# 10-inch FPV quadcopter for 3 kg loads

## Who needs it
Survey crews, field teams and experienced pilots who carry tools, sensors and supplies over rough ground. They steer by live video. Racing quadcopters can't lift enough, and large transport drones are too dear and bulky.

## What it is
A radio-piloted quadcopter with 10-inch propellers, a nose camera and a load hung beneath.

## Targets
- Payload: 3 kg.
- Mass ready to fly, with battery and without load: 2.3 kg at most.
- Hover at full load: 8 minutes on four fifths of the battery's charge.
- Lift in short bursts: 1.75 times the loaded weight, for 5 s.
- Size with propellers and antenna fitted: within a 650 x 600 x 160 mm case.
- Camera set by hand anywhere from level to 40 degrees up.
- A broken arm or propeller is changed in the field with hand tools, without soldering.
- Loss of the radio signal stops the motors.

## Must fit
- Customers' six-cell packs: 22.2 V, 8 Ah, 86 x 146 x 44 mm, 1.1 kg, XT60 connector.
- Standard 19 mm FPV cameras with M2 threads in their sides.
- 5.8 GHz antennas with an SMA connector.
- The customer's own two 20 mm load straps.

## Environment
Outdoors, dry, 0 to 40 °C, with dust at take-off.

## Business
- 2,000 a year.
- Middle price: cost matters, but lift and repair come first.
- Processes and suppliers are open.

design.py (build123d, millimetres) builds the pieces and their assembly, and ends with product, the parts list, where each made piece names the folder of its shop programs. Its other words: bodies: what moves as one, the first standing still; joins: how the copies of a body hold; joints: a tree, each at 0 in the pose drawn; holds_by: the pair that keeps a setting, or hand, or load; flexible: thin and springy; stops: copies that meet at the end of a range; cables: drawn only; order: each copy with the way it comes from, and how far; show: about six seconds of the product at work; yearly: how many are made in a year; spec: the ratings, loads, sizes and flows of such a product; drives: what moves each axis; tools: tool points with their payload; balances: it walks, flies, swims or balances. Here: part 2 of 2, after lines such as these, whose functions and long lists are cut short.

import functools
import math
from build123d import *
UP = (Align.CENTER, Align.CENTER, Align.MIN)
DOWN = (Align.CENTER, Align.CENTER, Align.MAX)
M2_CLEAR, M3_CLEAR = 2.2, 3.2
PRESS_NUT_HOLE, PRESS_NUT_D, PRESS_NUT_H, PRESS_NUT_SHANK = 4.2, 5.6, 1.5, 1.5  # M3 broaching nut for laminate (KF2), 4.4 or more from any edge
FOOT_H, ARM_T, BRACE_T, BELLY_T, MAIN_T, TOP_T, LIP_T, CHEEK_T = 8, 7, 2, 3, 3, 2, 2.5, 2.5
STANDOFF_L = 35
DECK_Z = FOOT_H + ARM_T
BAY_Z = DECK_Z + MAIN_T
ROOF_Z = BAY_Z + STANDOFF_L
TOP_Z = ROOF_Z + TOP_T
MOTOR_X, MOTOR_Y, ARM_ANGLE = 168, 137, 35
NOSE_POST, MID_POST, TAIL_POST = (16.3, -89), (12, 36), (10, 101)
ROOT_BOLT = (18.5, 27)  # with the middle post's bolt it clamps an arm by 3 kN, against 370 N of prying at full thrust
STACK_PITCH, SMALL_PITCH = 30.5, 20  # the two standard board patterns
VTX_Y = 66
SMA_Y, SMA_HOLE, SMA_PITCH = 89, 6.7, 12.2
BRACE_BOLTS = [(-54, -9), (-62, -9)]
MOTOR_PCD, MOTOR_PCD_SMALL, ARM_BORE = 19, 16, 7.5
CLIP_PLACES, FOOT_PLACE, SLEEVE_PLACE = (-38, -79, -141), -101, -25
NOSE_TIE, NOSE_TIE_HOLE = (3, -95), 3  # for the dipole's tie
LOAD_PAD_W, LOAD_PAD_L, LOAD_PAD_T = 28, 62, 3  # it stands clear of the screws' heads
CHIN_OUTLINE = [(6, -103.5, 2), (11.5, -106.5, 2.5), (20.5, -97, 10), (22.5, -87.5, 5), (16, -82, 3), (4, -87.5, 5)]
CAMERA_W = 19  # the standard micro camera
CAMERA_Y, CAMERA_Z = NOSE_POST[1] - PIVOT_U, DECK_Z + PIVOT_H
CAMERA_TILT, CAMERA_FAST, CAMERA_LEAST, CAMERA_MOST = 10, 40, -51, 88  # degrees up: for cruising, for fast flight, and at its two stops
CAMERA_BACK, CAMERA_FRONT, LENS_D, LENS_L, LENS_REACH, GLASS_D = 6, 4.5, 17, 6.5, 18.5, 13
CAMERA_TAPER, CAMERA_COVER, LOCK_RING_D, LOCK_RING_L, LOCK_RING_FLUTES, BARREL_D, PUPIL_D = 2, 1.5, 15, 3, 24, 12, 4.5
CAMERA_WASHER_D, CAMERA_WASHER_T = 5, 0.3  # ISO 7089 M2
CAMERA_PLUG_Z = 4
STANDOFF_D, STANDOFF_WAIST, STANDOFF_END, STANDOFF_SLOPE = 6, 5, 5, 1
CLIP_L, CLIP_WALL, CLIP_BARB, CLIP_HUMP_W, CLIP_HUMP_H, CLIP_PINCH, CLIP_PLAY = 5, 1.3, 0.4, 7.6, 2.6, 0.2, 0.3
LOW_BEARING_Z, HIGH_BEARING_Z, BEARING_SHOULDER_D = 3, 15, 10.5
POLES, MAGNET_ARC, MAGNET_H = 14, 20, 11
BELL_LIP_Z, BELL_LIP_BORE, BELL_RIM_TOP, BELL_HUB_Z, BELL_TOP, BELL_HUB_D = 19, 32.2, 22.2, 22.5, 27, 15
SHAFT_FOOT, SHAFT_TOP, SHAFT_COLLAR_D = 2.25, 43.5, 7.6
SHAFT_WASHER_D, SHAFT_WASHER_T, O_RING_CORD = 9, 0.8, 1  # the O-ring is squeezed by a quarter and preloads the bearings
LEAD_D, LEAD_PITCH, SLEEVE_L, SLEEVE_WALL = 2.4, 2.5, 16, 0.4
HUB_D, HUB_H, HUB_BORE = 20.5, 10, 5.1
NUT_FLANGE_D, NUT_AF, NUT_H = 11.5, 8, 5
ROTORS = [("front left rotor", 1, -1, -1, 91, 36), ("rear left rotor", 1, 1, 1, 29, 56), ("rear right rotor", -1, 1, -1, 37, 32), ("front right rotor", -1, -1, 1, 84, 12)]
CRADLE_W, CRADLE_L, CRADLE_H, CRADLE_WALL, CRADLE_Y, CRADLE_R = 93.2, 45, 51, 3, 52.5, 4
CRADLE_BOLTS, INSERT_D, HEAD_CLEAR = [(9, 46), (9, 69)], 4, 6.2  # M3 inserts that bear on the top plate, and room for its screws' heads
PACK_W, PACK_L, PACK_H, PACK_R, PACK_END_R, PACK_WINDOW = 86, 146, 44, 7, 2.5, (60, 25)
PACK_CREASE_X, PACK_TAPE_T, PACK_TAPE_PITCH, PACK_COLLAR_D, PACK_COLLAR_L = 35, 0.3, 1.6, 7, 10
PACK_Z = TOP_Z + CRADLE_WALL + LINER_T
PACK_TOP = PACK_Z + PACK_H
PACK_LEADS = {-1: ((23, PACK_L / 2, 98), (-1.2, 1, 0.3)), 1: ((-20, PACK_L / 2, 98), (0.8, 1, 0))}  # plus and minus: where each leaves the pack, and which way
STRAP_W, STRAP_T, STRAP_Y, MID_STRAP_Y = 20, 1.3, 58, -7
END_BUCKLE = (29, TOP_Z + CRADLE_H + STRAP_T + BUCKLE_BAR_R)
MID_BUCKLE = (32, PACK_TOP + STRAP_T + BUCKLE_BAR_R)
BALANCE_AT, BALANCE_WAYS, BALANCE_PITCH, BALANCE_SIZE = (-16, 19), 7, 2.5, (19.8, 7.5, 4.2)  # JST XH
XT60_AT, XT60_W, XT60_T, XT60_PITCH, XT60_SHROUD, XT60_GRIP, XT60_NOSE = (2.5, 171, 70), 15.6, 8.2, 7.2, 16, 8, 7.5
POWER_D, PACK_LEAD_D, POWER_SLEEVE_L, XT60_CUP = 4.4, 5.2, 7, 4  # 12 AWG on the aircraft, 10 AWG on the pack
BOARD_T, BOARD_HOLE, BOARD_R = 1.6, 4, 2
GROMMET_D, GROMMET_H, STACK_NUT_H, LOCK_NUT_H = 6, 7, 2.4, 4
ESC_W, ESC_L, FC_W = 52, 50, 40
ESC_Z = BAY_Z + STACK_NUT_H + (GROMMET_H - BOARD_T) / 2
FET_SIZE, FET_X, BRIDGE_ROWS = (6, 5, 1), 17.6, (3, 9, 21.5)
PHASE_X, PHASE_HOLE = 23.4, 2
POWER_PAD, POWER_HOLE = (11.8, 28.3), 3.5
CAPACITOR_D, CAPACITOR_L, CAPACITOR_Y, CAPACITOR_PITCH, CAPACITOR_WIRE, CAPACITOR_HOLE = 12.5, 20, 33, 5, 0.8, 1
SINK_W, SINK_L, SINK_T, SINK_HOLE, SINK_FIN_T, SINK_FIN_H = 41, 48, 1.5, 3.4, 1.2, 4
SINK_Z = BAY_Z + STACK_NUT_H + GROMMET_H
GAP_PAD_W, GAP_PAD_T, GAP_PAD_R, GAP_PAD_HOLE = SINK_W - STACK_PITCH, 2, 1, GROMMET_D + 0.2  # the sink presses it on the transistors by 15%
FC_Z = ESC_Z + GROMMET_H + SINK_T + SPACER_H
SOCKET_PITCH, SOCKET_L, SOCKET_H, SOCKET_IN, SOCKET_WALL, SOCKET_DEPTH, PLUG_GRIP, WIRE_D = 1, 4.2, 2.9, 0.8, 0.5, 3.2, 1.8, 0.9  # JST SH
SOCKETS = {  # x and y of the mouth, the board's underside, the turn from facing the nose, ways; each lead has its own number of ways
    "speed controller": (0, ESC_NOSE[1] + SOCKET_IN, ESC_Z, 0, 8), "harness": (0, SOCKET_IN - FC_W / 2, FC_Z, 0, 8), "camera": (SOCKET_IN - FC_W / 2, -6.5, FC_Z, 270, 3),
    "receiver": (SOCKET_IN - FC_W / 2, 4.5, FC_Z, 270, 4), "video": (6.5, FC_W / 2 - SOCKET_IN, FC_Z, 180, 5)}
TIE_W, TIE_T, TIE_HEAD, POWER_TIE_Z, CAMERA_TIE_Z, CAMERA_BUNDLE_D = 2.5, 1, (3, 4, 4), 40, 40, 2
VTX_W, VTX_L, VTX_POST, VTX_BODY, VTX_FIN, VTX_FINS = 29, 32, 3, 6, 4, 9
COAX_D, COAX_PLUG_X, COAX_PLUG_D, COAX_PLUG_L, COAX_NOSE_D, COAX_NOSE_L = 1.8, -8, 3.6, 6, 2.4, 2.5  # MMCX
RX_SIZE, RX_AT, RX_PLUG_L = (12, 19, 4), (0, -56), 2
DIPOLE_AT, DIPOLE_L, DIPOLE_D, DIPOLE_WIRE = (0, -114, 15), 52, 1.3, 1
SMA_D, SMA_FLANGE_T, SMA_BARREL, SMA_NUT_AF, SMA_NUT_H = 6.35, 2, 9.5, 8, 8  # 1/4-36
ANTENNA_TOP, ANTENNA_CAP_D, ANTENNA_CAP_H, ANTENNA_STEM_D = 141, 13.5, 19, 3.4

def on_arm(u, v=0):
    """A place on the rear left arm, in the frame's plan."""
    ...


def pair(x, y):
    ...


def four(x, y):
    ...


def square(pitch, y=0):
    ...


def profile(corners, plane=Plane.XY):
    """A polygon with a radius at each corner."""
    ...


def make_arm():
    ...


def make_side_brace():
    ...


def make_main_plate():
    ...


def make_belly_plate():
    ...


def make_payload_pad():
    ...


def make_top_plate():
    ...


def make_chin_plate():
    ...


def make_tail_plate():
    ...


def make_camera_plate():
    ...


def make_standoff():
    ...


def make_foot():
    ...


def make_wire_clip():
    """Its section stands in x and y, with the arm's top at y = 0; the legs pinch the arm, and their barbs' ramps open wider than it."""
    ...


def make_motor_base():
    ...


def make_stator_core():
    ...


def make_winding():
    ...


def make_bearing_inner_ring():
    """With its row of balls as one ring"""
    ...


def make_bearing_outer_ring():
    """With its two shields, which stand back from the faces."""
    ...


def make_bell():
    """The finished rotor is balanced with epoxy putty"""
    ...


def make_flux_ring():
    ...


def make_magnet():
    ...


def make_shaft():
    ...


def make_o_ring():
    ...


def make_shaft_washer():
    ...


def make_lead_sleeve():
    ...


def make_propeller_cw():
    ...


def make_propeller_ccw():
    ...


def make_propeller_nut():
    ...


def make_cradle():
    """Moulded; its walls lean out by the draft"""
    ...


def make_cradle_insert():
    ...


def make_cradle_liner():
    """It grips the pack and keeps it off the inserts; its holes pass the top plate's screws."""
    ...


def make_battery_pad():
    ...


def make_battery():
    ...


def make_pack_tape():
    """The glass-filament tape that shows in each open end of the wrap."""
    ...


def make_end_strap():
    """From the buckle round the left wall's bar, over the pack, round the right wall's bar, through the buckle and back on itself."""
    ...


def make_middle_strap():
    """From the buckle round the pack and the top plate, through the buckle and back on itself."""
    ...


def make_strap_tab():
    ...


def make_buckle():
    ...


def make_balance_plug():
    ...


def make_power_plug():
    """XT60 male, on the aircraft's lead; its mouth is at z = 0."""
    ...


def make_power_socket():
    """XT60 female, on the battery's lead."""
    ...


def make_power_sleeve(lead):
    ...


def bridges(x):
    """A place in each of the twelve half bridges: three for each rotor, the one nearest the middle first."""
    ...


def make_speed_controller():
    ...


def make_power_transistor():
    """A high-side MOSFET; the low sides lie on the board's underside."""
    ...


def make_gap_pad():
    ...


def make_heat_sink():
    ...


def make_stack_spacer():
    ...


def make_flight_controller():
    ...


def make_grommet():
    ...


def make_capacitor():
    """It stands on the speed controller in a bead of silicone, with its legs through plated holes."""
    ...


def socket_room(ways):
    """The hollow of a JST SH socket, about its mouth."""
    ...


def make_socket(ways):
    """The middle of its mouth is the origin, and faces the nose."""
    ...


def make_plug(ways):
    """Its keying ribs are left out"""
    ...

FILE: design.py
@functools.cache
def make_cable_tie(bundle):
    """It lies at 45 degrees across a standoff, whose axis is z, and the leads that pass it on +x."""
    post, slant = STANDOFF_WAIST / 2, Plane.XY.rotated((45, 0, 0))
    length, width = 2 * post + bundle, 2 * post * math.sqrt(2) + TIE_W - 0.4
    with BuildPart() as tie:
        with BuildSketch(slant):
            with Locations((bundle / 2, 0)):
                RectangleRounded(length + 2 * TIE_T, width + 2 * TIE_T, post + TIE_T)
                RectangleRounded(length, width, post, mode=Mode.SUBTRACT)
        extrude(amount=TIE_W / 2, both=True)
        with Locations(slant * Pos(post + bundle + TIE_T / 2, 0)):
            Box(*TIE_HEAD, align=(Align.MIN, Align.CENTER, Align.CENTER))
        Cylinder(post + 0.01, STANDOFF_L, mode=Mode.SUBTRACT)
    return tie.part


def make_dipole_tie():
    """Through the main and chin plates, and round the dipole's lead beneath them."""
    leg, under = NOSE_TIE[0] - TIE_T / 2, DECK_Z - LIP_T - DIPOLE_D
    with BuildPart() as tie:
        with BuildSketch(Plane.XZ):
            with Locations((0, (BAY_Z + under) / 2)):
                RectangleRounded(2 * (leg + TIE_T), BAY_Z - under + 2 * TIE_T, 0.5 + TIE_T)
                RectangleRounded(2 * leg, BAY_Z - under, 0.5, mode=Mode.SUBTRACT)
        extrude(amount=TIE_W / 2, both=True)
        with Locations((0, 0, under - TIE_T / 2)):
            Box(*TIE_HEAD[::-1], align=DOWN)
    return tie.part


def make_video_transmitter():
    with BuildPart() as unit:
        with BuildSketch(Plane.XY.offset(VTX_POST)):
            RectangleRounded(VTX_W, VTX_L, 2)
        extrude(amount=VTX_BODY)
        with Locations((0, 0, VTX_POST + VTX_BODY)), GridLocations((VTX_W - 3) / (VTX_FINS - 1), 0, VTX_FINS, 1):
            Box(1.2, VTX_L - 4, VTX_FIN, align=UP)
        with Locations(*square(SMALL_PITCH)):
            Cylinder(2.2, VTX_POST, align=UP)
            Cylinder(1, VTX_POST + 2, align=UP, mode=Mode.SUBTRACT)
        with Locations((0, -VTX_L / 2, VTX_POST + VTX_BODY / 2)):
            Box(*socket_room(SOCKETS["video"][-1]), mode=Mode.SUBTRACT)
        with Locations((COAX_PLUG_X, VTX_L / 2, VTX_POST + VTX_BODY / 2)):
            Cylinder(COAX_NOSE_D / 2, 2 * COAX_NOSE_L + 0.2, rotation=(90, 0, 0), mode=Mode.SUBTRACT)
    return unit.part


def make_coax_plug():
    with BuildPart() as plug:
        Cylinder(COAX_PLUG_D / 2, COAX_PLUG_L, align=UP)
        Cylinder(COAX_NOSE_D / 2 + 0.005, COAX_NOSE_L, align=DOWN)
    return plug.part


def make_receiver():
    with BuildPart() as unit:
        Box(*RX_SIZE, align=UP)
        fillet(unit.edges().filter_by(Axis.Y), 1)
        with Locations((0, -RX_SIZE[1] / 2, DIPOLE_D)):  # its U.FL socket
            Cylinder(DIPOLE_D / 2 - 0.02, 2 * RX_PLUG_L + 0.2, rotation=(90, 0, 0), mode=Mode.SUBTRACT)
    return unit.part


def make_dipole():
    """With its coaxial lead, which drops from the receiver through the main plate's window and runs under the chin plate, out of the lens's way."""
    start, under = RX_AT[1] - RX_SIZE[1] / 2, DECK_Z - LIP_T - DIPOLE_D / 2
    way = [(0, y - DIPOLE_AT[1], z - DIPOLE_AT[2]) for y, z in ((start + RX_PLUG_L, BAY_Z + DIPOLE_D), (start - 4, BAY_Z + DIPOLE_D), (start - 14, under), (CHIN_OUTLINE[0][1] - 1.5, under), DIPOLE_AT[1:])]
    with BuildPart() as dipole:
        with BuildLine() as lead:
            FilletPolyline(*way, radius=6)
        with BuildSketch(Plane(way[0], z_dir=(0, -1, 0))):
            Circle(DIPOLE_D / 2)
        sweep(path=lead.line)
        Cylinder(DIPOLE_WIRE / 2, DIPOLE_L, rotation=(0, 90, 0))
        with BuildSketch(Plane.XY.offset(-1.3)):  # the moulded junction and its boot
            RectangleRounded(9, 3.6, 1.2)
        extrude(amount=2.6)
        with Locations(Plane((0, 0, 0), z_dir=way[-2])):
            Cone(1.2, 1, 5.5, align=UP)
    return dipole.part


def make_antenna_socket():
    """SMA jack with a two-hole flange, whose face is at z = 0."""
    with BuildPart() as socket:
        with BuildSketch():
            SlotCenterToCenter(SMA_PITCH, 4.6)
            Circle(4.2)
        extrude(amount=-SMA_FLANGE_T)
        Cylinder(SMA_D / 2, SMA_BARREL, align=UP)
        Cylinder(2, SMA_FLANGE_T + 5, align=DOWN)
        with Locations(*pair(SMA_PITCH / 2, 0)):
            Hole(1)
    return socket.part


ANTENNA_Z = ROOF_Z + SMA_BARREL - 4.5


def make_antenna_nut():
    with BuildPart() as nut:
        with BuildSketch():
            RegularPolygon(SMA_NUT_AF / 2, 6, major_radius=False)
        extrude(amount=SMA_NUT_H - 2)
        Cylinder(SMA_NUT_AF / 2 - 0.3, SMA_NUT_H, align=UP)
        Cylinder(SMA_D / 2, ROOF_Z + SMA_BARREL - ANTENNA_Z, align=UP, mode=Mode.SUBTRACT)
    return nut.part


def make_antenna_stem():
    with BuildPart() as stem:
        Cylinder(ANTENNA_STEM_D / 2, ANTENNA_TOP - ANTENNA_CAP_H - ANTENNA_Z - SMA_NUT_H, align=UP)
        Cylinder(3, 10, align=UP)
        with Locations((0, 0, 10)):
            Cone(3, ANTENNA_STEM_D / 2, 3, align=UP)
    return stem.part


def make_antenna_cap():
    with BuildPart() as cap:
        Cylinder(ANTENNA_CAP_D / 2, ANTENNA_CAP_H, align=UP)
        fillet(cap.edges().filter_by(GeomType.CIRCLE), 1.2)
        with Locations((0, 0, ANTENNA_CAP_H)), PolarLocations(ANTENNA_CAP_D / 2 + 0.5, 4, 45):
            Cylinder(1.4, ANTENNA_CAP_H - 4, align=DOWN, mode=Mode.SUBTRACT)
        with Locations((0, 0, 2.5)):  # the seam of its base
            Torus(ANTENNA_CAP_D / 2, 0.2, mode=Mode.SUBTRACT)
    return cap.part


def make_camera():
    """Its pivot is the x axis; it looks along -y."""
    head, neck = LENS_REACH - LENS_L, LENS_D / 2 - 1.2
    lens = [(0, CAMERA_FRONT), (BARREL_D / 2, CAMERA_FRONT), (BARREL_D / 2, head - 1), (neck, head), (neck, head + 1.2), (LENS_D / 2, head + 2), (LENS_D / 2, LENS_REACH - 0.6),
            (LENS_D / 2 - 0.6, LENS_REACH), (GLASS_D / 2, LENS_REACH), (GLASS_D / 2, LENS_REACH - 1.5), (0, LENS_REACH - 1.5)]
    with BuildPart() as camera:
        with BuildSketch(Plane.XZ.offset(-CAMERA_BACK)):
            RectangleRounded(CAMERA_W, CAMERA_W, 2.5)
        extrude(amount=CAMERA_BACK + CAMERA_FRONT)
        chamfer(camera.faces().sort_by(Axis.Y)[0].edges(), CAMERA_TAPER)
        with BuildSketch(Plane.XZ.offset(CAMERA_COVER - CAMERA_BACK)):  # the seam of the back cover
            Rectangle(CAMERA_W, CAMERA_W)
            RectangleRounded(CAMERA_W - 0.8, CAMERA_W - 0.8, 2.1, mode=Mode.SUBTRACT)
        extrude(amount=0.6, mode=Mode.SUBTRACT)
        with BuildSketch(Plane.XZ.offset(CAMERA_FRONT)):  # the fluted lock ring
            Circle(LOCK_RING_D / 2 - 0.1)
            with PolarLocations(LOCK_RING_D / 2, LOCK_RING_FLUTES):
                Circle(0.5, mode=Mode.SUBTRACT)
        extrude(amount=LOCK_RING_L)
        revolve(profile([(r, -y) for r, y in lens]), Axis.Y)
        with Locations(*pair(CAMERA_W / 2, 0)):
            Cylinder(1, 9, rotation=(0, 90, 0), mode=Mode.SUBTRACT)
        with Locations((0, CAMERA_BACK, CAMERA_PLUG_Z)):
            Box(*socket_room(SOCKETS["camera"][-1]), mode=Mode.SUBTRACT)
    return camera.part


def make_lens_glass():
    with BuildPart() as glass:
        with BuildSketch():
            with BuildLine():
                Polyline((0, -LENS_REACH), (0, 1.5 - LENS_REACH), (GLASS_D / 2, 1.5 - LENS_REACH), (GLASS_D / 2, 1 - LENS_REACH))
                TangentArc((0, -LENS_REACH), (GLASS_D / 2, 1 - LENS_REACH), tangent=(1, 0))
            make_face()
        revolve(axis=Axis.Y)
        with Locations((0, 0.1 - LENS_REACH, 0)):  # the rim of the pupil
            Torus(PUPIL_D / 2, 0.2, rotation=(90, 0, 0), mode=Mode.SUBTRACT)
    return glass.part


# Standard fasteners

def make_screw(d, length, head):
    """head: "button" (ISO 7380) or "cap" (ISO 4762)."""
    shank = [(0, -length), (0.38 * d, -length), (d / 2, 0.12 * d - length)]
    crown, top, key = {"button": ([(d / 2, 0), (0.95 * d, 0), (0.95 * d, 0.25), (0.75 * d, 0.4 * d, d / 2), (0.4 * d, 0.55 * d)], 0.55 * d, 2),
                       "cap": ([(d / 2, 0), (0.95 * d, 0), (0.95 * d, d, 0.2)], d, 1.5)}[head]
    with BuildPart() as screw:
        revolve(profile(shank + crown + [(0, top)], Plane.XZ), Axis.Z)
        with BuildSketch(Plane.XY.offset(top)):
            RegularPolygon(key / 2, 6, major_radius=False)
        extrude(amount=-1.1, mode=Mode.SUBTRACT)
    return screw.part


def make_nut():
    with BuildPart() as nut:
        with BuildSketch():
            RegularPolygon(5.5 / 2, 6, major_radius=False)
            Circle(1.5, mode=Mode.SUBTRACT)
        extrude(amount=STACK_NUT_H)
    return nut.part


def make_lock_nut():
    with BuildPart() as nut:
        add(make_nut())
        Cylinder(2.5, LOCK_NUT_H, align=UP)
        Hole(1.5)
    return nut.part


def make_camera_washer():
    with BuildPart() as washer:
        Cylinder(CAMERA_WASHER_D / 2, CAMERA_WASHER_T, align=UP)
        Hole(M2_CLEAR / 2)
    return washer.part


def make_press_nut():
    """The knurl on its shank, 4.7 across, broaches its own splines in the laminate; it is drawn at its root"""
    with BuildPart() as nut:
        Cylinder(PRESS_NUT_D / 2, PRESS_NUT_H, align=UP)
        Cylinder(PRESS_NUT_HOLE / 2 + 0.02, PRESS_NUT_SHANK, align=DOWN)
        Hole(1.5)
    return nut.part


# Places

FLIP = Rot(180, 0, 0)
MOTORS = [Pos(sx * MOTOR_X, sy * MOTOR_Y, DECK_Z) * Rot(0, 0, math.degrees(math.atan2(sy * math.tan(math.radians(ARM_ANGLE)), sx))) for _, sx, sy, *_ in ROTORS]
ARMS = [at * (Pos(0, 0, -ARM_T) if sx == sy else FLIP) for at, (_, sx, sy, *_) in zip(MOTORS, ROTORS)]
BELLS = [Pos(sx * MOTOR_X, sy * MOTOR_Y, DECK_Z) * Rot(0, 0, spoke) for _, sx, sy, _, _, spoke in ROTORS]
PROPELLERS = [(sense, Pos(sx * MOTOR_X, sy * MOTOR_Y, DECK_Z + BELL_TOP) * Rot(0, 0, blade)) for _, sx, sy, sense, blade, _ in ROTORS]
BRACE_PLACES = [(sx * on_arm(*bolt)[0], sy * on_arm(*bolt)[1]) for _, sx, sy, *_ in ROTORS for bolt in BRACE_BOLTS]
END_POSTS = pair(*NOSE_POST) + pair(*TAIL_POST)
CAMERA = Pos(0, CAMERA_Y, CAMERA_Z) * Rot(-CAMERA_TILT, 0, 0)
CAMERA_SIDES = [CAMERA * Pos(side * (CAMERA_W / 2 + CHEEK_T), 0, 0) * Rot(0, side * 90, 0) for side in (1, -1)]
CRADLE_PLACES = [place for bolt in CRADLE_BOLTS for place in pair(*bolt)]
CRADLES = [Rot(0, 0, turn) for turn in (0, 180)]
VTX_PORT_Z = BAY_Z + VTX_POST + VTX_BODY / 2
PLUGS = {**{name: Pos(x, y, z + BOARD_T + SOCKET_H / 2) * Rot(0, 0, turn) for name, (x, y, z, turn, _) in SOCKETS.items()},
         "camera's back": CAMERA * Pos(0, CAMERA_BACK, CAMERA_PLUG_Z) * Rot(0, 0, 180), "transmitter": Pos(0, VTX_Y - VTX_L / 2, VTX_PORT_Z)}

if __name__ == "__main__":
    arm, brace, cheek, standoff, foot, clip = make_arm(), make_side_brace(), make_camera_plate(), make_standoff(), make_foot(), make_wire_clip()
    base, core, winding, bell, flux_ring, magnet, shaft = make_motor_base(), make_stator_core(), make_winding(), make_bell(), make_flux_ring(), make_magnet(), make_shaft()
    inner_ring, outer_ring = make_bearing_inner_ring(), make_bearing_outer_ring()
    o_ring, washer, sleeve, propeller_nut = make_o_ring(), make_shaft_washer(), make_lead_sleeve(), make_propeller_nut()
    cradle, insert, liner, pack_tape, end_strap, tab, buckle = make_cradle(), make_cradle_insert(), make_cradle_liner(), make_pack_tape(), make_end_strap(), make_strap_tab(), make_buckle()
    grommet, transistor, gap_pad, spacer, nut, press_nut = make_grommet(), make_power_transistor(), make_gap_pad(), make_stack_spacer(), make_nut(), make_press_nut()
    m3 = {length: make_screw(3, length, "button") for length in (5, 6, 10, 12, 16, 18, 35)}
    m2, short_m2, lock_nut, camera_washer = make_screw(2, 6, "cap"), make_screw(2, 5, "cap"), make_lock_nut(), make_camera_washer()
    assembly = Compound(children=[
        Pos(0, 0, DECK_Z) * make_main_plate(),  # Main plate-1
        *[at * arm for at in ARMS],  # Arm
        Pos(0, 0, FOOT_H - BELLY_T) * make_belly_plate(),  # Belly plate-1
        Pos(0, 0, FOOT_H - BELLY_T - LOAD_PAD_T) * make_payload_pad(),  # Payload pad-1
        *[Pos(0, 0, FOOT_H - BRACE_T) * Rot(0, 0, turn) * brace for turn in (0, 180)],  # Side brace
        Pos(0, 0, DECK_Z - LIP_T) * make_chin_plate(),  # Chin plate-1
        Pos(0, 0, DECK_Z - LIP_T) * make_tail_plate(),  # Tail plate-1
        Pos(0, 0, ROOF_Z) * make_top_plate(),  # Top plate-1
        *[Plane((x, NOSE_POST[1], DECK_Z), x_dir=(0, -1, 0), z_dir=(-1, 0, 0)).location * cheek for x in (CAMERA_W / 2 + CHEEK_T, -CAMERA_W / 2)],  # Camera plate
        *[Pos(x, y, BAY_Z) * standoff for x, y in four(*MID_POST) + END_POSTS],  # Standoff
        *[Pos(x, y, BAY_Z) * press_nut for x, y in four(*ROOT_BOLT)],  # Press nut
        *[Pos(x, y, FOOT_H - BRACE_T) * FLIP * press_nut for x, y in BRACE_PLACES],  # Press nut
        *[Pos(x, y, FOOT_H - BELLY_T) * FLIP * m3[16] for x, y in four(*ROOT_BOLT)],  # Root screw
        *[Pos(x, y, FOOT_H - BELLY_T) * FLIP * m3[18] for x, y in four(*MID_POST)],  # Belly screw
        *[Pos(x, y, DECK_Z) * m3[12] for x, y in BRACE_PLACES],  # Brace screw
        *[Pos(x, y, DECK_Z - LIP_T) * FLIP * m3[10] for x, y in END_POSTS],  # Lip screw
        *[Pos(x, y, TOP_Z) * m3[6] for x, y in four(*MID_POST) + END_POSTS],  # Top screw
        *[at * Pos(FOOT_PLACE, 0, -DECK_Z) * foot for at in MOTORS],  # Foot
        *[at * Pos(u, 0, 0) * Plane.YZ.location * clip for at in MOTORS for u in CLIP_PLACES],  # Wire clip
        *[at * base for at in MOTORS],  # Motor base
        *[at * core for at in MOTORS],  # Stator core
        *[at * winding for at in MOTORS],  # Winding
        *[at * Pos(0, 0, z) * outer_ring for at in MOTORS for z in (LOW_BEARING_Z, HIGH_BEARING_Z)],  # Bearing outer ring
        *[at * Pos(0, 0, z) * inner_ring for at in MOTORS for z in (LOW_BEARING_Z, HIGH_BEARING_Z)],  # Bearing inner ring
        *[at * Rot(0, 0, 45 + 90 * k) * Pos(MOTOR_PCD / 2, 0, -ARM_T) * FLIP * m3[12] for at in MOTORS for k in range(4)],  # Motor screw
        *[at * Pos(SLEEVE_PLACE, 0, LEAD_D / 2 + SLEEVE_WALL) * sleeve for at in MOTORS],  # Lead sleeve
        *[at * shaft for at in BELLS],  # Shaft
        *[at * bell for at in BELLS],  # Bell
        *[at * flux_ring for at in BELLS],  # Flux ring
        *[at * Rot(0, 0, k * 360 / POLES - MAGNET_ARC / 2) * magnet for at in BELLS for k in range(POLES)],  # Magnet
        *[at * Pos(0, 0, (SHAFT_FOOT + LOW_BEARING_Z) / 2) * o_ring for at in BELLS],  # O-ring
        *[at * Pos(0, 0, SHAFT_FOOT) * washer for at in BELLS],  # Shaft washer
        *[at * Pos(0, 0, SHAFT_FOOT - SHAFT_WASHER_T) * FLIP * m3[6] for at in BELLS],  # Shaft screw
        *[at * make_propeller_cw() for sense, at in PROPELLERS if sense < 0],  # Propeller CW
        *[at * make_propeller_ccw() for sense, at in PROPELLERS if sense > 0],  # Propeller CCW
        *[at * Pos(0, 0, HUB_H) * propeller_nut for _, at in PROPELLERS],  # Propeller nut
        *[Pos(x, y, DECK_Z) * FLIP * m3[35] for x, y in square(STACK_PITCH)],  # Stack screw
        *[Pos(x, y, BAY_Z) * nut for x, y in square(STACK_PITCH)],  # Stack nut
        *[Pos(x, y, FC_Z + (BOARD_T + GROMMET_H) / 2) * lock_nut for x, y in square(STACK_PITCH)],  # Stack lock nut
        *[Pos(x, y, z + BOARD_T / 2) * grommet for z in (ESC_Z, FC_Z) for x, y in square(STACK_PITCH)],  # Grommet
        Pos(0, 0, ESC_Z) * make_speed_controller(),  # Speed controller-1
        Pos(0, 0, FC_Z) * make_flight_controller(),  # Flight controller-1
        *[Pos(x, y, ESC_Z + BOARD_T) * transistor for motor in bridges(FET_X) for x, y in motor],  # Power transistor
        *[Pos(x, y, SINK_Z - GAP_PAD_T) * gap_pad for x, y in pair(STACK_PITCH / 2, 0)],  # Gap pad
        Pos(0, 0, SINK_Z) * make_heat_sink(),  # Heat sink-1
        *[Pos(x, y, SINK_Z + SINK_T) * spacer for x, y in square(STACK_PITCH)],  # Stack spacer
        Pos(0, CAPACITOR_Y, ESC_Z + BOARD_T) * make_capacitor(),  # Capacitor-1
        *[PLUGS[name] * make_socket(8) for name in ("speed controller", "harness")],  # Harness socket
        *[PLUGS[name] * make_plug(8) for name in ("speed controller", "harness")],  # Harness plug
        PLUGS["receiver"] * make_socket(4),  # Signal socket-1
        PLUGS["receiver"] * make_plug(4),  # Signal plug-1
        PLUGS["video"] * make_socket(5),  # Video socket-1
        *[PLUGS[name] * make_plug(5) for name in ("video", "transmitter")],  # Video plug
        PLUGS["camera"] * make_socket(3),  # Camera socket-1
        *[PLUGS[name] * make_plug(3) for name in ("camera's back", "camera")],  # Camera plug
        Pos(COAX_PLUG_X, VTX_Y + VTX_L / 2, VTX_PORT_Z) * Rot(-90, 0, 0) * make_coax_plug(),  # Coax plug-1
        Pos(0, VTX_Y, BAY_Z) * make_video_transmitter(),  # Video transmitter-1
        *[Pos(x, y, DECK_Z) * FLIP * m2 for x, y in square(SMALL_PITCH, VTX_Y)],  # Transmitter screw
        Pos(*RX_AT, BAY_Z) * make_receiver(),  # Receiver-1
        Pos(*DIPOLE_AT) * make_dipole(),  # Dipole-1
        Pos(0, NOSE_TIE[1], 0) * make_dipole_tie(),  # Dipole tie-1
        Pos(0, SMA_Y, ROOF_Z) * make_antenna_socket(),  # Antenna socket-1
        *[Pos(x, y, TOP_Z) * short_m2 for x, y in pair(SMA_PITCH / 2, SMA_Y)],  # Socket screw
        Pos(0, SMA_Y, ANTENNA_Z) * make_antenna_nut(),  # Antenna nut-1
        Pos(0, SMA_Y, ANTENNA_Z + SMA_NUT_H) * make_antenna_stem(),  # Antenna stem-1
        Pos(0, SMA_Y, ANTENNA_TOP - ANTENNA_CAP_H) * make_antenna_cap(),  # Antenna cap-1
        CAMERA * make_camera(),  # Camera-1
        CAMERA * make_lens_glass(),  # Lens glass-1
        *[at * camera_washer for at in CAMERA_SIDES],  # Camera washer
        *[at * Pos(0, 0, CAMERA_WASHER_T) * m2 for at in CAMERA_SIDES],  # Camera screw
        *[at * Pos(0, CRADLE_Y, TOP_Z) * cradle for at in CRADLES],  # Cradle
        *[at * Pos(x, y, TOP_Z) * FLIP * insert for at in CRADLES for x, y in CRADLE_PLACES],  # Cradle insert
        *[at * Pos(x, y, ROOF_Z) * FLIP * m3[5] for at in CRADLES for x, y in CRADLE_PLACES],  # Cradle screw
        *[at * Pos(0, CRADLE_Y, TOP_Z + CRADLE_WALL) * liner for at in CRADLES],  # Cradle liner
        Pos(0, 0, TOP_Z) * make_battery_pad(),  # Battery pad-1
        Pos(0, 0, PACK_Z + PACK_H / 2) * make_battery(),  # Battery-1
        *[at * Pos(0, 0.5 - PACK_L / 2, PACK_Z + PACK_H / 2) * pack_tape for at in CRADLES],  # Pack tape

        *[Pos(0, y, 0) * end_strap for y in (STRAP_Y, -STRAP_Y)],  # End strap
        *[Pos(0, y, TOP_Z + CRADLE_H + 2 * STRAP_T + 0.15) * tab for y in (STRAP_Y, -STRAP_Y)],  # Strap tab
        Pos(0, MID_STRAP_Y, 0) * make_middle_strap(),  # Middle strap-1
        *[Pos(x, y, z) * buckle for (x, z), y in ((END_BUCKLE, STRAP_Y), (END_BUCKLE, -STRAP_Y), (MID_BUCKLE, MID_STRAP_Y))],  # Buckle
        Pos(*BALANCE_AT, PACK_TOP) * make_balance_plug(),  # Balance plug-1
        Pos(*XT60_AT) * make_power_plug(),  # Power plug-1
        Pos(*XT60_AT) * make_power_socket(),  # Power socket-1
        Pos(*XT60_AT) * Pos(-XT60_PITCH / 2, 0, -XT60_SHROUD - POWER_SLEEVE_L) * make_power_sleeve(POWER_D),  # Plus sleeve-1
        Pos(*XT60_AT) * Pos(XT60_PITCH / 2, 0, -XT60_SHROUD - POWER_SLEEVE_L) * make_power_sleeve(POWER_D),  # Minus sleeve-1
        Pos(*XT60_AT) * Pos(-XT60_PITCH / 2, 0, XT60_GRIP) * make_power_sleeve(PACK_LEAD_D),  # Pack plus sleeve-1
        Pos(*XT60_AT) * Pos(XT60_PITCH / 2, 0, XT60_GRIP) * make_power_sleeve(PACK_LEAD_D),  # Pack minus sleeve-1
        *[Pos(x, y, POWER_TIE_Z) * Rot(0, 0, 180 * (x < 0)) * make_cable_tie(POWER_D) for x, y in pair(*MID_POST)],  # Power tie
        Pos(-MID_POST[0], -MID_POST[1], CAMERA_TIE_Z) * Rot(0, 0, 180) * make_cable_tie(CAMERA_BUNDLE_D),  # Camera tie-1
    ])


RED, BLACK, YELLOW, WHITE = "#e0281e plastic", "#1c1c1e plastic", "#e8c020 plastic", "white plastic"


def names(piece, *numbers):
    return [f"{piece}-{n}" for n in numbers]


def run(piece, first, last):
    return names(piece, *range(first, last + 1))


def put(copies, way=None, travel=40):
    copies = [copies] if isinstance(copies, str) else copies
    return {"put": copies, "from": way, "travel": travel} if way else {"put": copies}


def threaded(*steps):
    return [{"put": copies, "in_place": "threaded"} for copies in steps]


def made(folder, material, finish):
    return {"folder": folder, "material": material, "finish": finish}


def bought(name, finish, material, grams, **more):
    return {"bought": name, "finish": finish, "material": material, "grams": grams, **more}


def screw(size):
    return {"bought": size, "finish": "blackened steel"}


def tapped(d, pitch, start, end, male=False):
    return {"male": male, "d": d, "pitch": pitch, "from": list(start), "to": list(end)}


def cable(d, finish, *points):
    """points: (x, y, z) and the way that it runs there, on the frame unless a body is named first."""
    return {"d": d, "finish": finish, "through": [[p[0], list(p[1]), list(p[2])] if len(p) == 3 else ["frame", list(p[0]), list(p[1])] for p in points]}


def motor_lead(rotor, k):
    """From the winding through the sleeve and under the clips, then in a loop to its pad."""
    _, sx, sy, *_ = ROTORS[rotor]
    c, s, v = math.cos(math.radians(ARM_ANGLE)), math.sin(math.radians(ARM_ANGLE)), (k - 1) * LEAD_PITCH
    place = lambda u, h: (sx * on_arm(u, v)[0], sy * on_arm(u, v)[1], DECK_Z + h)
    inward, (x, y) = (-sx * c, -sy * s, 0), bridges(PHASE_X)[rotor][k]
    sleeved, lying, pad, lane = LEAD_D / 2 + SLEEVE_WALL, LEAD_D / 2 + 0.1, ESC_Z + BOARD_T + LEAD_D / 2, (30, 27, 24.5)[k]
    return cable(LEAD_D, BLACK, (place(-11, 5), (-sx * c, -sy * s, -0.9)), (place(SLEEVE_PLACE + SLEEVE_L / 2, sleeved), inward), (place(SLEEVE_PLACE - SLEEVE_L / 2, sleeved), inward),
                 *[(place(u + end * CLIP_L / 2, lying), inward) for u in CLIP_PLACES for end in (1, -1)],
                 (place(CLIP_PLACES[-1] - 17, lying + 1.5), (-sx * c, -sy * s, 0.25)), ((sx * (lane + 2), sy * (30 + 2.5 * k), ESC_Z + 2), (-sx * 0.3, -sy, 0.5)),
                 ((sx * (lane - 0.5), y + sy * 8, pad + 3.5), (-sx * 0.2, -sy, 0)), ((x, y, pad), (-sx * (lane - PHASE_X) / 5, -sy * 0.7, -1)))


def power_leads(side, finish):
    """side -1 is plus. The pack's lead arches to the socket; the aircraft's runs from the plug through the bay and a tie to its pad."""
    x, y, z = XT60_AT[0] + side * XT60_PITCH / 2, XT60_AT[1], XT60_AT[2]
    root, way = PACK_LEADS[side]
    arch = {-1: [((6, 93, 107), (-0.7, 1, 0.5)), ((-10, 128, 116), (0, 1, 0)), ((-6, 160, 105), (0.3, 1, -0.9))],
            1: [((-7, 97, 99), (0.2, 1, 0.15)), ((-3, 130, 105), (0, 1, 0.2)), ((1.5, 160, 103), (0.3, 1, -0.7))]}[side]
    return [cable(PACK_LEAD_D, finish, (tuple(Vector(root) + Vector(way).normalized() * PACK_COLLAR_L), way), *arch,
                  ((x, y, z + XT60_GRIP + POWER_SLEEVE_L), (0, 0, -1)), ((x, y, z + XT60_GRIP - XT60_CUP), (0, 0, -1))),
            cable(POWER_D, finish, ((x, y, z - XT60_SHROUD + XT60_CUP), (0, 0, -1)), ((x, y, z - XT60_SHROUD - POWER_SLEEVE_L / 2), (0, 0, -1)), ((x, y, z - XT60_SHROUD - POWER_SLEEVE_L - 1), (0, 0, -1)), ((x + 3, y - 24, 25), (0, -1, 0)),
                  ((side * 2.5 + 2.3, TAIL_POST[1] + 8, 34), (0, -1, 0.15)), ((side * 4.4, SMA_Y, 36), (0, -1, 0)), ((side * 9, 62, 38), (side * 0.35, -1, 0.1)),
                  ((side * (MID_POST[0] + (STANDOFF_WAIST + POWER_D) / 2), MID_POST[1], POWER_TIE_Z), (0, -1, side * 0.4)), ((side * 15, POWER_PAD[1] - 2, POWER_TIE_Z - 4), (-side * 0.35, -0.2, -1)),
                  ((side * POWER_PAD[0], POWER_PAD[1], ESC_Z + BOARD_T + POWER_D / 2), (-side * 0.2, 0.1, -1)))]


def balance_lead(k):
    """Out of the pack's tail, over its edge and between the two runs of the rear strap."""
    step, z = k - (BALANCE_WAYS - 1) / 2, PACK_TOP + 2.15
    x = BALANCE_AT[0] + step * 1.4
    return cable(1.3, BLACK if k else RED, ((x + 16, PACK_L / 2, PACK_TOP - 8), (0, 1, 0)), ((x + 12, PACK_L / 2 + 7, PACK_TOP - 2), (-0.5, 0, 1)), ((x + 2, STRAP_Y + STRAP_W / 2 + 2, z), (-0.2, -1, 0)),
                 ((x, STRAP_Y - STRAP_W / 2, z), (0, -1, 0)), ((BALANCE_AT[0] + step * BALANCE_PITCH, BALANCE_AT[1] + BALANCE_SIZE[1] / 2, z), (0, -1, 0)))


def wire_end(plug, k, ways, inward=False):
    """Where the k-th wire meets the back of a plug, and the way that it runs there."""
    at = PLUGS[plug] * Pos((k - (ways - 1) / 2) * SOCKET_PITCH, -PLUG_GRIP, 0)
    return tuple(at.position), tuple(at.y_axis.direction * (1 if inward else -1))


def harness_wire(k):
    low, high = wire_end("speed controller", k, 8), wire_end("harness", k, 8, True)
    return cable(WIRE_D, (RED, BLACK, *[WHITE] * 6)[k], low, ((low[0][0], low[0][1] - 4.5, low[0][2] + 6), (0, 0, 1)), high)


def signal_wires():
    """Each wire has the same way in the plugs at both its ends."""
    colours, wires, side = (RED, BLACK, YELLOW, WHITE), [], -FC_W / 2
    for k in range(3):  # 5 V, ground, video; the loop behind the camera is its slack
        start = wire_end("camera", k, 3)
        tied = Pos(-(STANDOFF_WAIST + CAMERA_BUNDLE_D) / 2 - MID_POST[0], -MID_POST[1], CAMERA_TIE_Z) * Rot(0, 120 * k + 150, 0) * Pos((CAMERA_BUNDLE_D - WIRE_D) / 2, 0, 0)
        wires.append(cable(WIRE_D, colours[k], start, ((side - 6 + k, -13, start[0][2]), (0, -1, 0)), (tuple(tied.position), (0, -1, 0)), ((k - 9, -54, 45), (0.3, -1, 0)), ((-4, -74, 28 + k), (0.1, -1, 0)),
                           ("camera", *wire_end("camera's back", k, 3, True))))
    for k in range(4):  # 5 V, ground and a serial port
        start = wire_end("receiver", k, 4)
        wires.append(cable(WIRE_D, colours[k], start, ((side - 4.5, start[0][1] - 1, start[0][2] + 3.5), (0, -0.2, 1)), ((side + 6, start[0][1] - 5, 47.5), (1, -0.7, 0)),
                           ((1.5 - k, -26, 47), (0, -1, 0)), ((1.5 - k, -40, 30), (0, -0.1, -1)), ((1.5 - k, RX_AT[1] + RX_SIZE[1] / 2, BAY_Z + RX_SIZE[2] / 2), (0, -1, 0))))
    for k in range(4):  # 9 V, ground, video, control, and the fifth way empty; they pass between the capacitor and the standoff
        wires.append(cable(WIRE_D, colours[k], wire_end("video", k, 5), ((7.7, CAPACITOR_Y - 3, 36 - k), (0, 1, -0.6)), ((7.4, MID_POST[1] + 2, 31.5 - k), (-0.3, 1, -0.6)), wire_end("transmitter", k, 5, True)))
    return wires


def coax():
    """From its plug in the transmitter to the SMA jack, with a loop that lets the roof be lifted."""
    x, y = COAX_PLUG_X, VTX_Y + VTX_L / 2 + COAX_PLUG_L
    return cable(COAX_D, BLACK, ((x, y, VTX_PORT_Z), (0, 1, 0)), ((x - 2, y + 7, 32), (-0.2, 0, 1)), ((x - 4, y - 2, 44), (0, -1, 0.2)), ((x + 1, y - 17, 45), (1, -0.2, -0.1)),
                 ((0, SMA_Y - 8, 41), (0, 1, -0.2)), ((0, SMA_Y, ROOF_Z - SMA_FLANGE_T - 5), (0, 0.2, 1)))


# Every plate's program and process order the carbon SHEET, in which an arm takes 60 MPa and sags 3 mm at full thrust.
# The shop's list of grades has no carbon laminate, so the nearest gives its name and cutting data; phenolic sheet itself must not be used
LAMINATE, CARBON = "phenolic laminate", "#26262a plastic"
STATOR = "wound stator 3110, 12 slots, 900 rpm/V, 22.2 V 60 A"
BEARING = "ball bearing MR126ZZ 6x12x4"
STRAP = "hook-and-loop battery strap 20 mm with buckle"
PACK = "lithium battery pack 6S 22.2 V 8 Ah with balance plug and XT60 socket"
PIGTAIL = "XT60 plug, 60 A steady and 120 A for 10 s, with 12 AWG leads"
ANTENNA = "antenna 5.8 GHz, circularly polarised, SMA"
FPV_CAMERA = "FPV camera 19 mm, 1500 lines, 5 V 0.6 W"
ABOVE, BELOW = [0, 0, 1], [0, 0, -1]
ESC_PARTS, FC_PARTS = ["Harness socket-1", "Capacitor-1", *run("Power transistor", 1, 12)], ["Harness socket-2", "Camera socket-1", "Signal socket-1", "Video socket-1"]
PROPELLER_OF = ["Propeller CW-1", "Propeller CCW-1", "Propeller CW-2", "Propeller CCW-2"]


def rotor_copies(n):
    return [*[f"{p}-{n}" for p in ("Shaft", "Bell", "Flux ring", "O-ring", "Shaft washer", "Shaft screw", "Propeller nut")], PROPELLER_OF[n - 1],
            *run("Magnet", POLES * (n - 1) + 1, POLES * n), *run("Bearing inner ring", 2 * n - 1, 2 * n)]


def motor_joins(n):
    return [[f"Stator core-{n}", f"Motor base-{n}", "glue"], [f"Bell-{n}", f"Shaft-{n}", "press"], [f"Bell-{n}", f"Shaft-{n}", "glue"], [f"Flux ring-{n}", f"Bell-{n}", "glue"], [f"Foot-{n}", f"Arm-{n}", "glue"],
            [f"Shaft screw-{n}", f"Shaft-{n}", "glue"], *[[bolt, f"Motor base-{n}", "glue"] for bolt in run("Motor screw", 4 * n - 3, 4 * n)],  # medium thread lock, which a key undoes
            *[[ring, f"Motor base-{n}", "glue"] for ring in run("Bearing outer ring", 2 * n - 1, 2 * n)],
            *[[magnet, f"Flux ring-{n}", "glue"] for magnet in run("Magnet", POLES * (n - 1) + 1, POLES * n)],
            *[[clip, f"Arm-{n}", "snap"] for clip in run("Wire clip", 3 * n - 2, 3 * n)]]


def motor_steps(n):
    bearing = lambda k: [f"Bearing outer ring-{k}", f"Bearing inner ring-{k}"]
    return [{"group": f"rotor {n}", "steps": [put(f"Bell-{n}"), put(f"Shaft-{n}", BELOW), put(f"Flux ring-{n}", BELOW), put(run("Magnet", POLES * (n - 1) + 1, POLES * n), BELOW)]},
            {"group": f"motor {n}", "steps": [put(f"Motor base-{n}"), put(bearing(2 * n - 1), BELOW), put(bearing(2 * n), ABOVE), put([f"Stator core-{n}", f"Winding-{n}"], ABOVE),
                                              put(f"@rotor {n}", ABOVE), put(f"O-ring-{n}", BELOW), put(f"Shaft washer-{n}", BELOW), put(f"Shaft screw-{n}", BELOW)]},
            put(f"@motor {n}", ABOVE), put(run("Motor screw", 4 * n - 3, 4 * n), BELOW)]


def board_steps(board, first, parts):
    return [{"group": board, "steps": [put(f"{board}-1"), put(parts, ABOVE), put(run("Grommet", first, first + 3), ABOVE)]}, put(f"@{board}", ABOVE)]


def side_steps(n):
    """A brace and its two arms drop as one over two belly screws, which place and clock them."""
    return [{"group": f"side {n}", "steps": [put(f"Side brace-{n}"), put(run("Press nut", 4 * n + 1, 4 * n + 4), BELOW),
                                             *[step for arm in (2 * n - 1, 2 * n) for step in (put(f"Arm-{arm}", ABOVE), put(run("Brace screw", 2 * arm - 1, 2 * arm), ABOVE))]]}, put(f"@side {n}", ABOVE)]


def lip_steps(plate, first):
    """One hand offers the plate with its two screws standing in it; the other spins on the standoffs."""
    return [{"group": plate, "steps": [put(f"{plate}-1"), put(run("Lip screw", first, first + 1), BELOW)]}, put(f"@{plate}", BELOW), put(run("Standoff", first + 4, first + 5), ABOVE)]


def plug_in(copy, plug):
    return put(copy, [round(-v, 3) for v in PLUGS[plug].y_axis.direction], 5)


product = {
    "name": "10-inch FPV quadcopter, 3 kg payload",
    "yearly": 2000,
    "pieces": {
        **{name: made(name.lower().replace(" ", "_"), LAMINATE, CARBON) for name in ("Arm", "Side brace", "Main plate", "Belly plate", "Top plate", "Chin plate", "Tail plate", "Camera plate")},
        "Standoff": made("standoff", "aluminium 6061-T6", "#46464c anodised aluminium"),
        "Foot": made("foot", "rubber EPDM", "black rubber"),
        "Wire clip": {**made("wire_clip", "PA6", "black plastic"), "flexible": True},
        "Motor base": made("motor_base", "aluminium 7075-T6", "#c8202a anodised aluminium"),
        "Bell": made("bell", "aluminium 7075-T6", "#2c2c30 anodised aluminium"),
        "Flux ring": made("flux_ring", "mild steel S235", "black paint"),
        "Shaft": made("shaft", "stainless steel 420", "stainless steel"),
        "Propeller CW": made("propeller_cw", "PC", "#232327 plastic"),
        "Propeller CCW": made("propeller_ccw", "PC", "#232327 plastic"),
        "Cradle": made("cradle", "PA6-GF30", "#232327 plastic"),
        "Battery pad": made("battery_pad", "foam", "black rubber"),
        "Cradle liner": made("cradle_liner", "rubber EPDM", "black rubber"),
        "Payload pad": made("payload_pad", "rubber EPDM", "black rubber"),
        "Gap pad": made("gap_pad", "silicone", "#8090a8 plastic"),  # ceramic-filled, 3 W/m K
        "Heat sink": made("heat_sink", "aluminium 6063-T6", "#2c2c30 anodised aluminium"),
        "Speed controller": made("speed_controller", "FR4", "black plastic"),
        "Flight controller": made("flight_controller", "FR4", "black plastic"),
        "Stator core": bought(STATOR, "#3d4a2c paint", "electrical steel M270-35A", 23),
        "Winding": bought(STATOR, "copper", "copper", 18),
        "Magnet": bought("arc magnet N52SH 11 x 5.7 x 1.2", "nickel", "neodymium", 0.6),
        "Bearing outer ring": bought(BEARING, "steel", "bearing steel 100Cr6", 1.2),
        "Bearing inner ring": bought(BEARING, "steel", "bearing steel 100Cr6", 0.5),
        "O-ring": {"bought": "ORING 6x1"},
        "Shaft washer": bought("washer DIN 9021 M3", "brass", "brass C260", 0.4),
        "Lead sleeve": bought("heat-shrink sleeve 8 mm", "black rubber", "rubber", 0.2),
        "Propeller nut": bought("flanged lock nut M5, low", "blackened steel", "steel", 1.6, threads=[tapped(5, 0.8, (0, 0, 0), (0, 0, NUT_H))]),
        "Press nut": bought("knurled broaching nut M3 for laminate, KF2", "zinc steel", "steel", 0.3, threads=[tapped(3, 0.5, (0, 0, PRESS_NUT_H), (0, 0, -PRESS_NUT_SHANK))]),
        "Cradle insert": {"bought": "INSERT M3x3"},
        "Stack spacer": bought("nylon spacer 6 x 3.2 x 6", "black plastic", "PA6", 0.15),
        "Stack nut": {"bought": "ISO4032 M3"},
        "Stack lock nut": {"bought": "ISO10511 M3"},
        "Camera washer": screw("ISO7089 M2"),
        **{f"{name} screw": screw(f"ISO7380 M3x{length}") for name, length in (("Root", 16), ("Belly", 18), ("Brace", 12), ("Lip", 10), ("Top", 6), ("Motor", 12), ("Shaft", 6), ("Stack", 35), ("Cradle", 5))},
        **{f"{name} screw": screw("ISO4762 M2x6") for name in ("Transmitter", "Camera")},
        "Socket screw": screw("ISO4762 M2x5"),
        "Grommet": bought("silicone damping grommet M3", "#2a8fd0 plastic", "silicone", 0.15),
        "Capacitor": bought("low-ESR capacitor 1000 uF 35 V", "black plastic", "aluminium", 4),
        "Power transistor": bought("MOSFET FDMS8350LET40, 40 V, 0.85 mOhm", "black plastic", "bakelite", 0.1),
        **{f"{name} {half}": bought(f"JST SH {half}, {ways} ways", "white plastic", "PA6", grams) for name, ways in (("Harness", 8), ("Video", 5), ("Signal", 4), ("Camera", 3)) for half, grams in (("socket", 0.2), ("plug", 0.1))},
        "Coax plug": bought("MMCX plug for RG178", "brass", "brass", 0.5),
        "Video transmitter": bought("video transmitter 5.8 GHz 2.5 W, 9 V, with heat sink", "black paint", "aluminium", 22, threads=[tapped(2, 0.4, (x, y, 0), (x, y, VTX_POST + 2)) for x, y in square(SMALL_PITCH)]),
        "Receiver": bought("radio receiver 2.4 GHz 5 V", "black plastic", "FR4", 1.5),
        "Dipole": {**bought("T dipole 2.4 GHz on 1.3 mm coaxial wire with U.FL plug", "black plastic", "PVC", 1), "flexible": True},
        "Antenna socket": bought("SMA flange jack with pigtail", "brass", "brass", 3, threads=[tapped(SMA_D, 0.706, (0, 0, SMA_BARREL), (0, 0, TOP_T), True),
                                                                                             *[tapped(2, 0.4, (x, 0, 0), (x, 0, -SMA_FLANGE_T)) for x, _ in pair(SMA_PITCH / 2, 0)]]),
        "Antenna nut": bought(ANTENNA, "brass", "brass", 3, threads=[tapped(SMA_D, 0.706, (0, 0, 0), (0, 0, ROOF_Z + SMA_BARREL - ANTENNA_Z))]),
        "Antenna stem": bought(ANTENNA, "black plastic", "copper", 3),
        "Antenna cap": bought(ANTENNA, "#4a3f3c plastic", "PC", 2.5),
        # The camera's side threads are brass inserts in its case
        "Camera": bought(FPV_CAMERA, "black plastic", "ABS", 8, threads=[tapped(2, 0.4, (x, 0, 0), (math.copysign(abs(x) - 4.5, x), 0, 0)) for x, _ in pair(CAMERA_W / 2, 0)]),
        "Lens glass": bought(FPV_CAMERA, "#4a4248 plastic", "glass", 0.5),
        "Battery": bought(PACK, "#1b1b1f plastic", "lithium cells", 1120),
        "Pack tape": bought(PACK, "#dfe3df plastic", "PET", 0.5),
        "Balance plug": bought(PACK, "white plastic", "PA6", 1),
        "Power socket": bought(PACK, "#f0b030 plastic", "PA6", 3.5),
        "Power plug": bought(PIGTAIL, "#f0b030 plastic", "PA6", 3.5),
        **{name: bought(unit, finish, "rubber", 0.1) for name, unit, finish in (("Plus sleeve", PIGTAIL, RED), ("Minus sleeve", PIGTAIL, BLACK), ("Pack plus sleeve", PACK, RED), ("Pack minus sleeve", PACK, BLACK))},
        **{f"{name} tie": bought("cable tie 2.5 mm", "black plastic", "PA6", 0.2) for name in ("Power", "Camera", "Dipole")},
        "End strap": bought(STRAP, "black fabric", "fabric", 5),
        "Middle strap": bought(STRAP, "#2c2c2e fabric", "fabric", 6),
        "Strap tab": bought(STRAP, "black rubber", "rubber", 0.5),
        "Buckle": bought(STRAP, "black plastic", "acetal (POM)", 1.5),
    },
    "bodies": {"frame": ["Main plate-1"], **{name: rotor_copies(n) for n, (name, *_) in enumerate(ROTORS, 1)}, "camera": ["Camera-1", "Lens glass-1", "Camera plug-1", *run("Camera screw", 1, 2), *run("Camera washer", 1, 2)]},
    "joins": [  # the frame's screws go in with medium thread lock too
        *[join for n in range(1, 5) for join in motor_joins(n)],
        *[[bolt, "Camera-1", "glue"] for bolt in run("Camera screw", 1, 2)],
        *[[nut, "Main plate-1", "press"] for nut in run("Press nut", 1, 4)],
        *[[insert, f"Cradle-{1 + k // 4}", "press"] for k, insert in enumerate(run("Cradle insert", 1, 8))],
        *[[nut, f"Side brace-{1 + k // 4}", "press"] for k, nut in enumerate(run("Press nut", 5, 12))],
        *[[part, "Speed controller-1", "solder"] for part in ESC_PARTS], *[[part, "Flight controller-1", "solder"] for part in FC_PARTS], ["Capacitor-1", "Speed controller-1", "glue"],
        # The plugs hold by their sprung contacts and friction ribs, and pull out by hand
        ["Harness plug-1", "Harness socket-1", "press"], ["Harness plug-2", "Harness socket-2", "press"], ["Power plug-1", "Power socket-1", "press"], ["Camera plug-1", "Camera-1", "press"],
        ["Camera plug-2", "Camera socket-1", "press"], ["Signal plug-1", "Signal socket-1", "press"], ["Video plug-1", "Video socket-1", "press"],
        ["Video plug-2", "Video transmitter-1", "press"], ["Coax plug-1", "Video transmitter-1", "press"], ["Dipole-1", "Receiver-1", "press"],
        # Double-sided tape
        ["Receiver-1", "Main plate-1", "glue"], ["Battery pad-1", "Top plate-1", "glue"], ["Payload pad-1", "Belly plate-1", "glue"],
        *[join for n in (1, 2) for join in ([f"Cradle liner-{n}", f"Cradle-{n}", "glue"], [f"Gap pad-{n}", "Heat sink-1", "glue"], [f"Pack tape-{n}", "Battery-1", "glue"])],
        ["Dipole tie-1", "Main plate-1", "tie"], ["Power tie-1", "Standoff-1", "tie"], ["Power tie-2", "Standoff-2", "tie"], ["Camera tie-1", "Standoff-3", "tie"],
        # The straps are drawn tight through their buckles and closed by hook and loop
        *[[band, "Battery-1", "tie"] for band in ("End strap-1", "End strap-2", "Middle strap-1")],
        ["End strap-1", "Cradle-1", "tie"], ["End strap-2", "Cradle-2", "tie"], ["Middle strap-1", "Top plate-1", "tie"],
    ],
    "joints": [
        *[{"name": name, "type": "hinge", "on": "frame", "moves": name, "at": [sx * MOTOR_X, sy * MOTOR_Y, DECK_Z + HIGH_BEARING_Z], "axis": [0, 0, sense]} for name, sx, sy, sense, *_ in ROTORS],
        {"name": "camera tilt", "type": "hinge", "on": "frame", "moves": "camera", "at": [0, CAMERA_Y, CAMERA_Z], "axis": [-1, 0, 0], "range": [CAMERA_LEAST - CAMERA_TILT, CAMERA_MOST - CAMERA_TILT],
         "holds_by": ["Camera screw-1", "Camera plate-1"]},  # the locked screws turn with it, so a hand sets it against their friction on the plates
    ],
    "stops": [{"joint": "camera tilt", "at": tilt - CAMERA_TILT, "between": ["Camera-1", plate]} for tilt, plate in ((CAMERA_LEAST, "Main plate-1"), (CAMERA_MOST, "Top plate-1"))],
    # 900 rpm/V gives 0.0106 N m/A: 0.3 N m at 28 A and 0.6 N m at 57 A; 13,500 rpm under the propeller's load.
    # The 5 kg aircraft hovers at 8,500 rpm on 0.2 N m and 12 N a rotor; at full speed a rotor takes 0.5 N m and gives 30 N.
    "drives": [{"joint": name, "by": [f"Stator core-{n}", f"Flux ring-{n}"], "rated": 0.3, "peak": 0.6, "speed": 81000, "brake": False} for n, (name, *_) in enumerate(ROTORS, 1)],
    # The user's two 20 mm straps draw the load against the pad; loaded, the aircraft starts from a stand
    "tools": [{"on": "Payload pad-1", "at": [0, 0, FOOT_H - BELLY_T - LOAD_PAD_T], "payload_kg": 3}],
    "balances": True,
    # Rails: 22.2 V from the pack through the XT60, which is the disconnect, and 12 AWG leads to the speed controller: 43 A in loaded hover, 79 A with all four drives at their rating.
    #   Any drive may take its 57 A peak, but the flight controller holds the pack to 120 A for 10 s (twice the loaded weight in thrust), then to 60 A; the speed controller's comparators chop at 160 A.
    #   22.2 V 0.5 A through a 2 A fuse and the harness to the flight controller, which makes 9 V 1.2 A (transmitter), 5.3 V 1 A (camera; through a diode, the receiver)
    #   and 3.3 V 0.5 A (processor, gyro, barometer). USB feeds only the receiver and the 3.3 V rail, through a diode of its own; a TVS array guards its lines.
    # A flight pack has no cut-out, which would drop the aircraft: the flight controller measures volts and amperes and warns the pilot, and the charger guards each cell.
    # Each motor: one three-phase bridge of 0.85 milliohm MOSFETs and three 18 AWG leads, soldered through its pads; back-EMF commutation, no encoder, electric braking.
    #   Hot, with switching, copper and logic, the board loses 9 W in loaded hover, 15 W at the rating and 50 W at four peaks; with its sink it rises 2.5 K a watt in flight, and 2 K a second at the peaks.
    #   Each of four 3 W shunts takes 0.45 W at 120 A, and 1.6 W at four times 57 A.
    # Harness: supply, ground, current signal, telemetry and four motor commands. Camera: three wires. Receiver: four wires; its arming channel and failsafe stop the motors.
    # Transmitter: four wires in five-way plugs, and a coaxial pigtail to the SMA jack. All these are plugged. Balance lead: seven wires, for the charger.
    "cables": [
        *[motor_lead(rotor, k) for rotor in range(4) for k in range(3)],
        *power_leads(-1, RED), *power_leads(1, BLACK),
        *[balance_lead(k) for k in range(BALANCE_WAYS)],
        *[harness_wire(k) for k in range(SOCKETS["harness"][-1])],
        *signal_wires(),
        coax(),
    ],
    "order": [
        put("Belly plate-1"), put(run("Belly screw", 1, 4), BELOW), *side_steps(1), *side_steps(2),  # the plate lies on its screws' heads, and the frame is laid over them
        {"group": "deck", "steps": [put("Main plate-1"), put(run("Press nut", 1, 4), ABOVE), put(run("Stack screw", 1, 4), BELOW), put(run("Stack nut", 1, 4), ABOVE),
                                    put("Video transmitter-1", ABOVE), put(run("Transmitter screw", 1, 4), BELOW)]}, put("@deck", ABOVE),
        put(run("Standoff", 1, 4), ABOVE), put(run("Root screw", 1, 4), BELOW), *lip_steps("Chin plate", 1), *lip_steps("Tail plate", 3),
        *[step for n in range(1, 5) for step in motor_steps(n)],
        *threaded(*[[sleeve] for sleeve in run("Lead sleeve", 1, 4)]), put(run("Wire clip", 1, 12), ABOVE), put([*run("Foot", 1, 4), "Payload pad-1"], BELOW),
        plug_in("Video plug-2", "transmitter"), *board_steps("Speed controller", 1, ESC_PARTS), plug_in("Harness plug-1", "speed controller"),
        put(run("Gap pad", 1, 2), ABOVE), put("Heat sink-1", ABOVE), put(run("Stack spacer", 1, 4), ABOVE),
        *board_steps("Flight controller", 5, FC_PARTS), plug_in("Video plug-1", "video"),
        put(run("Stack lock nut", 1, 4), ABOVE), plug_in("Harness plug-2", "harness"), plug_in("Camera plug-2", "camera"), plug_in("Signal plug-1", "receiver"),
        put("Receiver-1", ABOVE), *threaded(["Dipole-1"], ["Dipole tie-1"]), put(run("Camera plate", 1, 2), ABOVE, 50), put(["Camera-1", "Lens glass-1"], [0, -1, 0]),
        *[put(f"Camera {piece}-{n}", [side, 0, 0]) for n, side in ((1, 1), (2, -1)) for piece in ("washer", "screw")], plug_in("Camera plug-1", "camera's back"),
        *threaded(["Power tie-1"], ["Power tie-2"], ["Camera tie-1"]),
        *[{"group": f"cradle {n}", "steps": [put(f"Cradle-{n}"), put(run("Cradle insert", 4 * n - 3, 4 * n), BELOW), put(f"Cradle liner-{n}", ABOVE, 60)]} for n in (1, 2)],
        {"group": "roof", "steps": [put("Top plate-1"), put("Antenna socket-1", BELOW), put(run("Socket screw", 1, 2), ABOVE), put("Battery pad-1", ABOVE),
                                    *[step for n in (1, 2) for step in (put(f"@cradle {n}", ABOVE), put(run("Cradle screw", 4 * n - 3, 4 * n), BELOW))]]}, put("@roof", ABOVE),
        put(run("Top screw", 1, 8), ABOVE, 60), put("Coax plug-1", [0, 1, 0], 5),
        put(["Antenna nut-1", "Antenna stem-1", "Antenna cap-1"], ABOVE), put(PROPELLER_OF, ABOVE), put(run("Propeller nut", 1, 4), ABOVE),
        put(["Battery-1", *run("Pack tape", 1, 2), "Balance plug-1", "Power socket-1", "Pack plus sleeve-1", "Pack minus sleeve-1"], ABOVE, 60),
        put(run("Buckle", 1, 3), ABOVE), *threaded(["End strap-1", "Strap tab-1"], ["End strap-2", "Strap tab-2"], ["Middle strap-1"]),  # each buckle comes sewn to its strap
        put(["Power plug-1", "Plus sleeve-1", "Minus sleeve-1"], BELOW, 20),  # it is mated last; its leads are soldered and tied before the roof goes on
    ],
    "show": [
        {"move": {"camera tilt": CAMERA_FAST - CAMERA_TILT}, "seconds": 1},
        {"move": {name: 720 for name, *_ in ROTORS}, "seconds": 1.5},
        {"move": {name: 3600 for name, *_ in ROTORS}, "seconds": 3, "steady": True},
        {"move": {"camera tilt": 0}, "seconds": 1},
    ],
    "spec": {"grams": 2100, "volts": 22.2, "loads": [{"on": "Belly plate-1", "newtons": 30, "way": BELOW}, {"joint": "front left rotor", "newton_metres": 0.6}]},
}
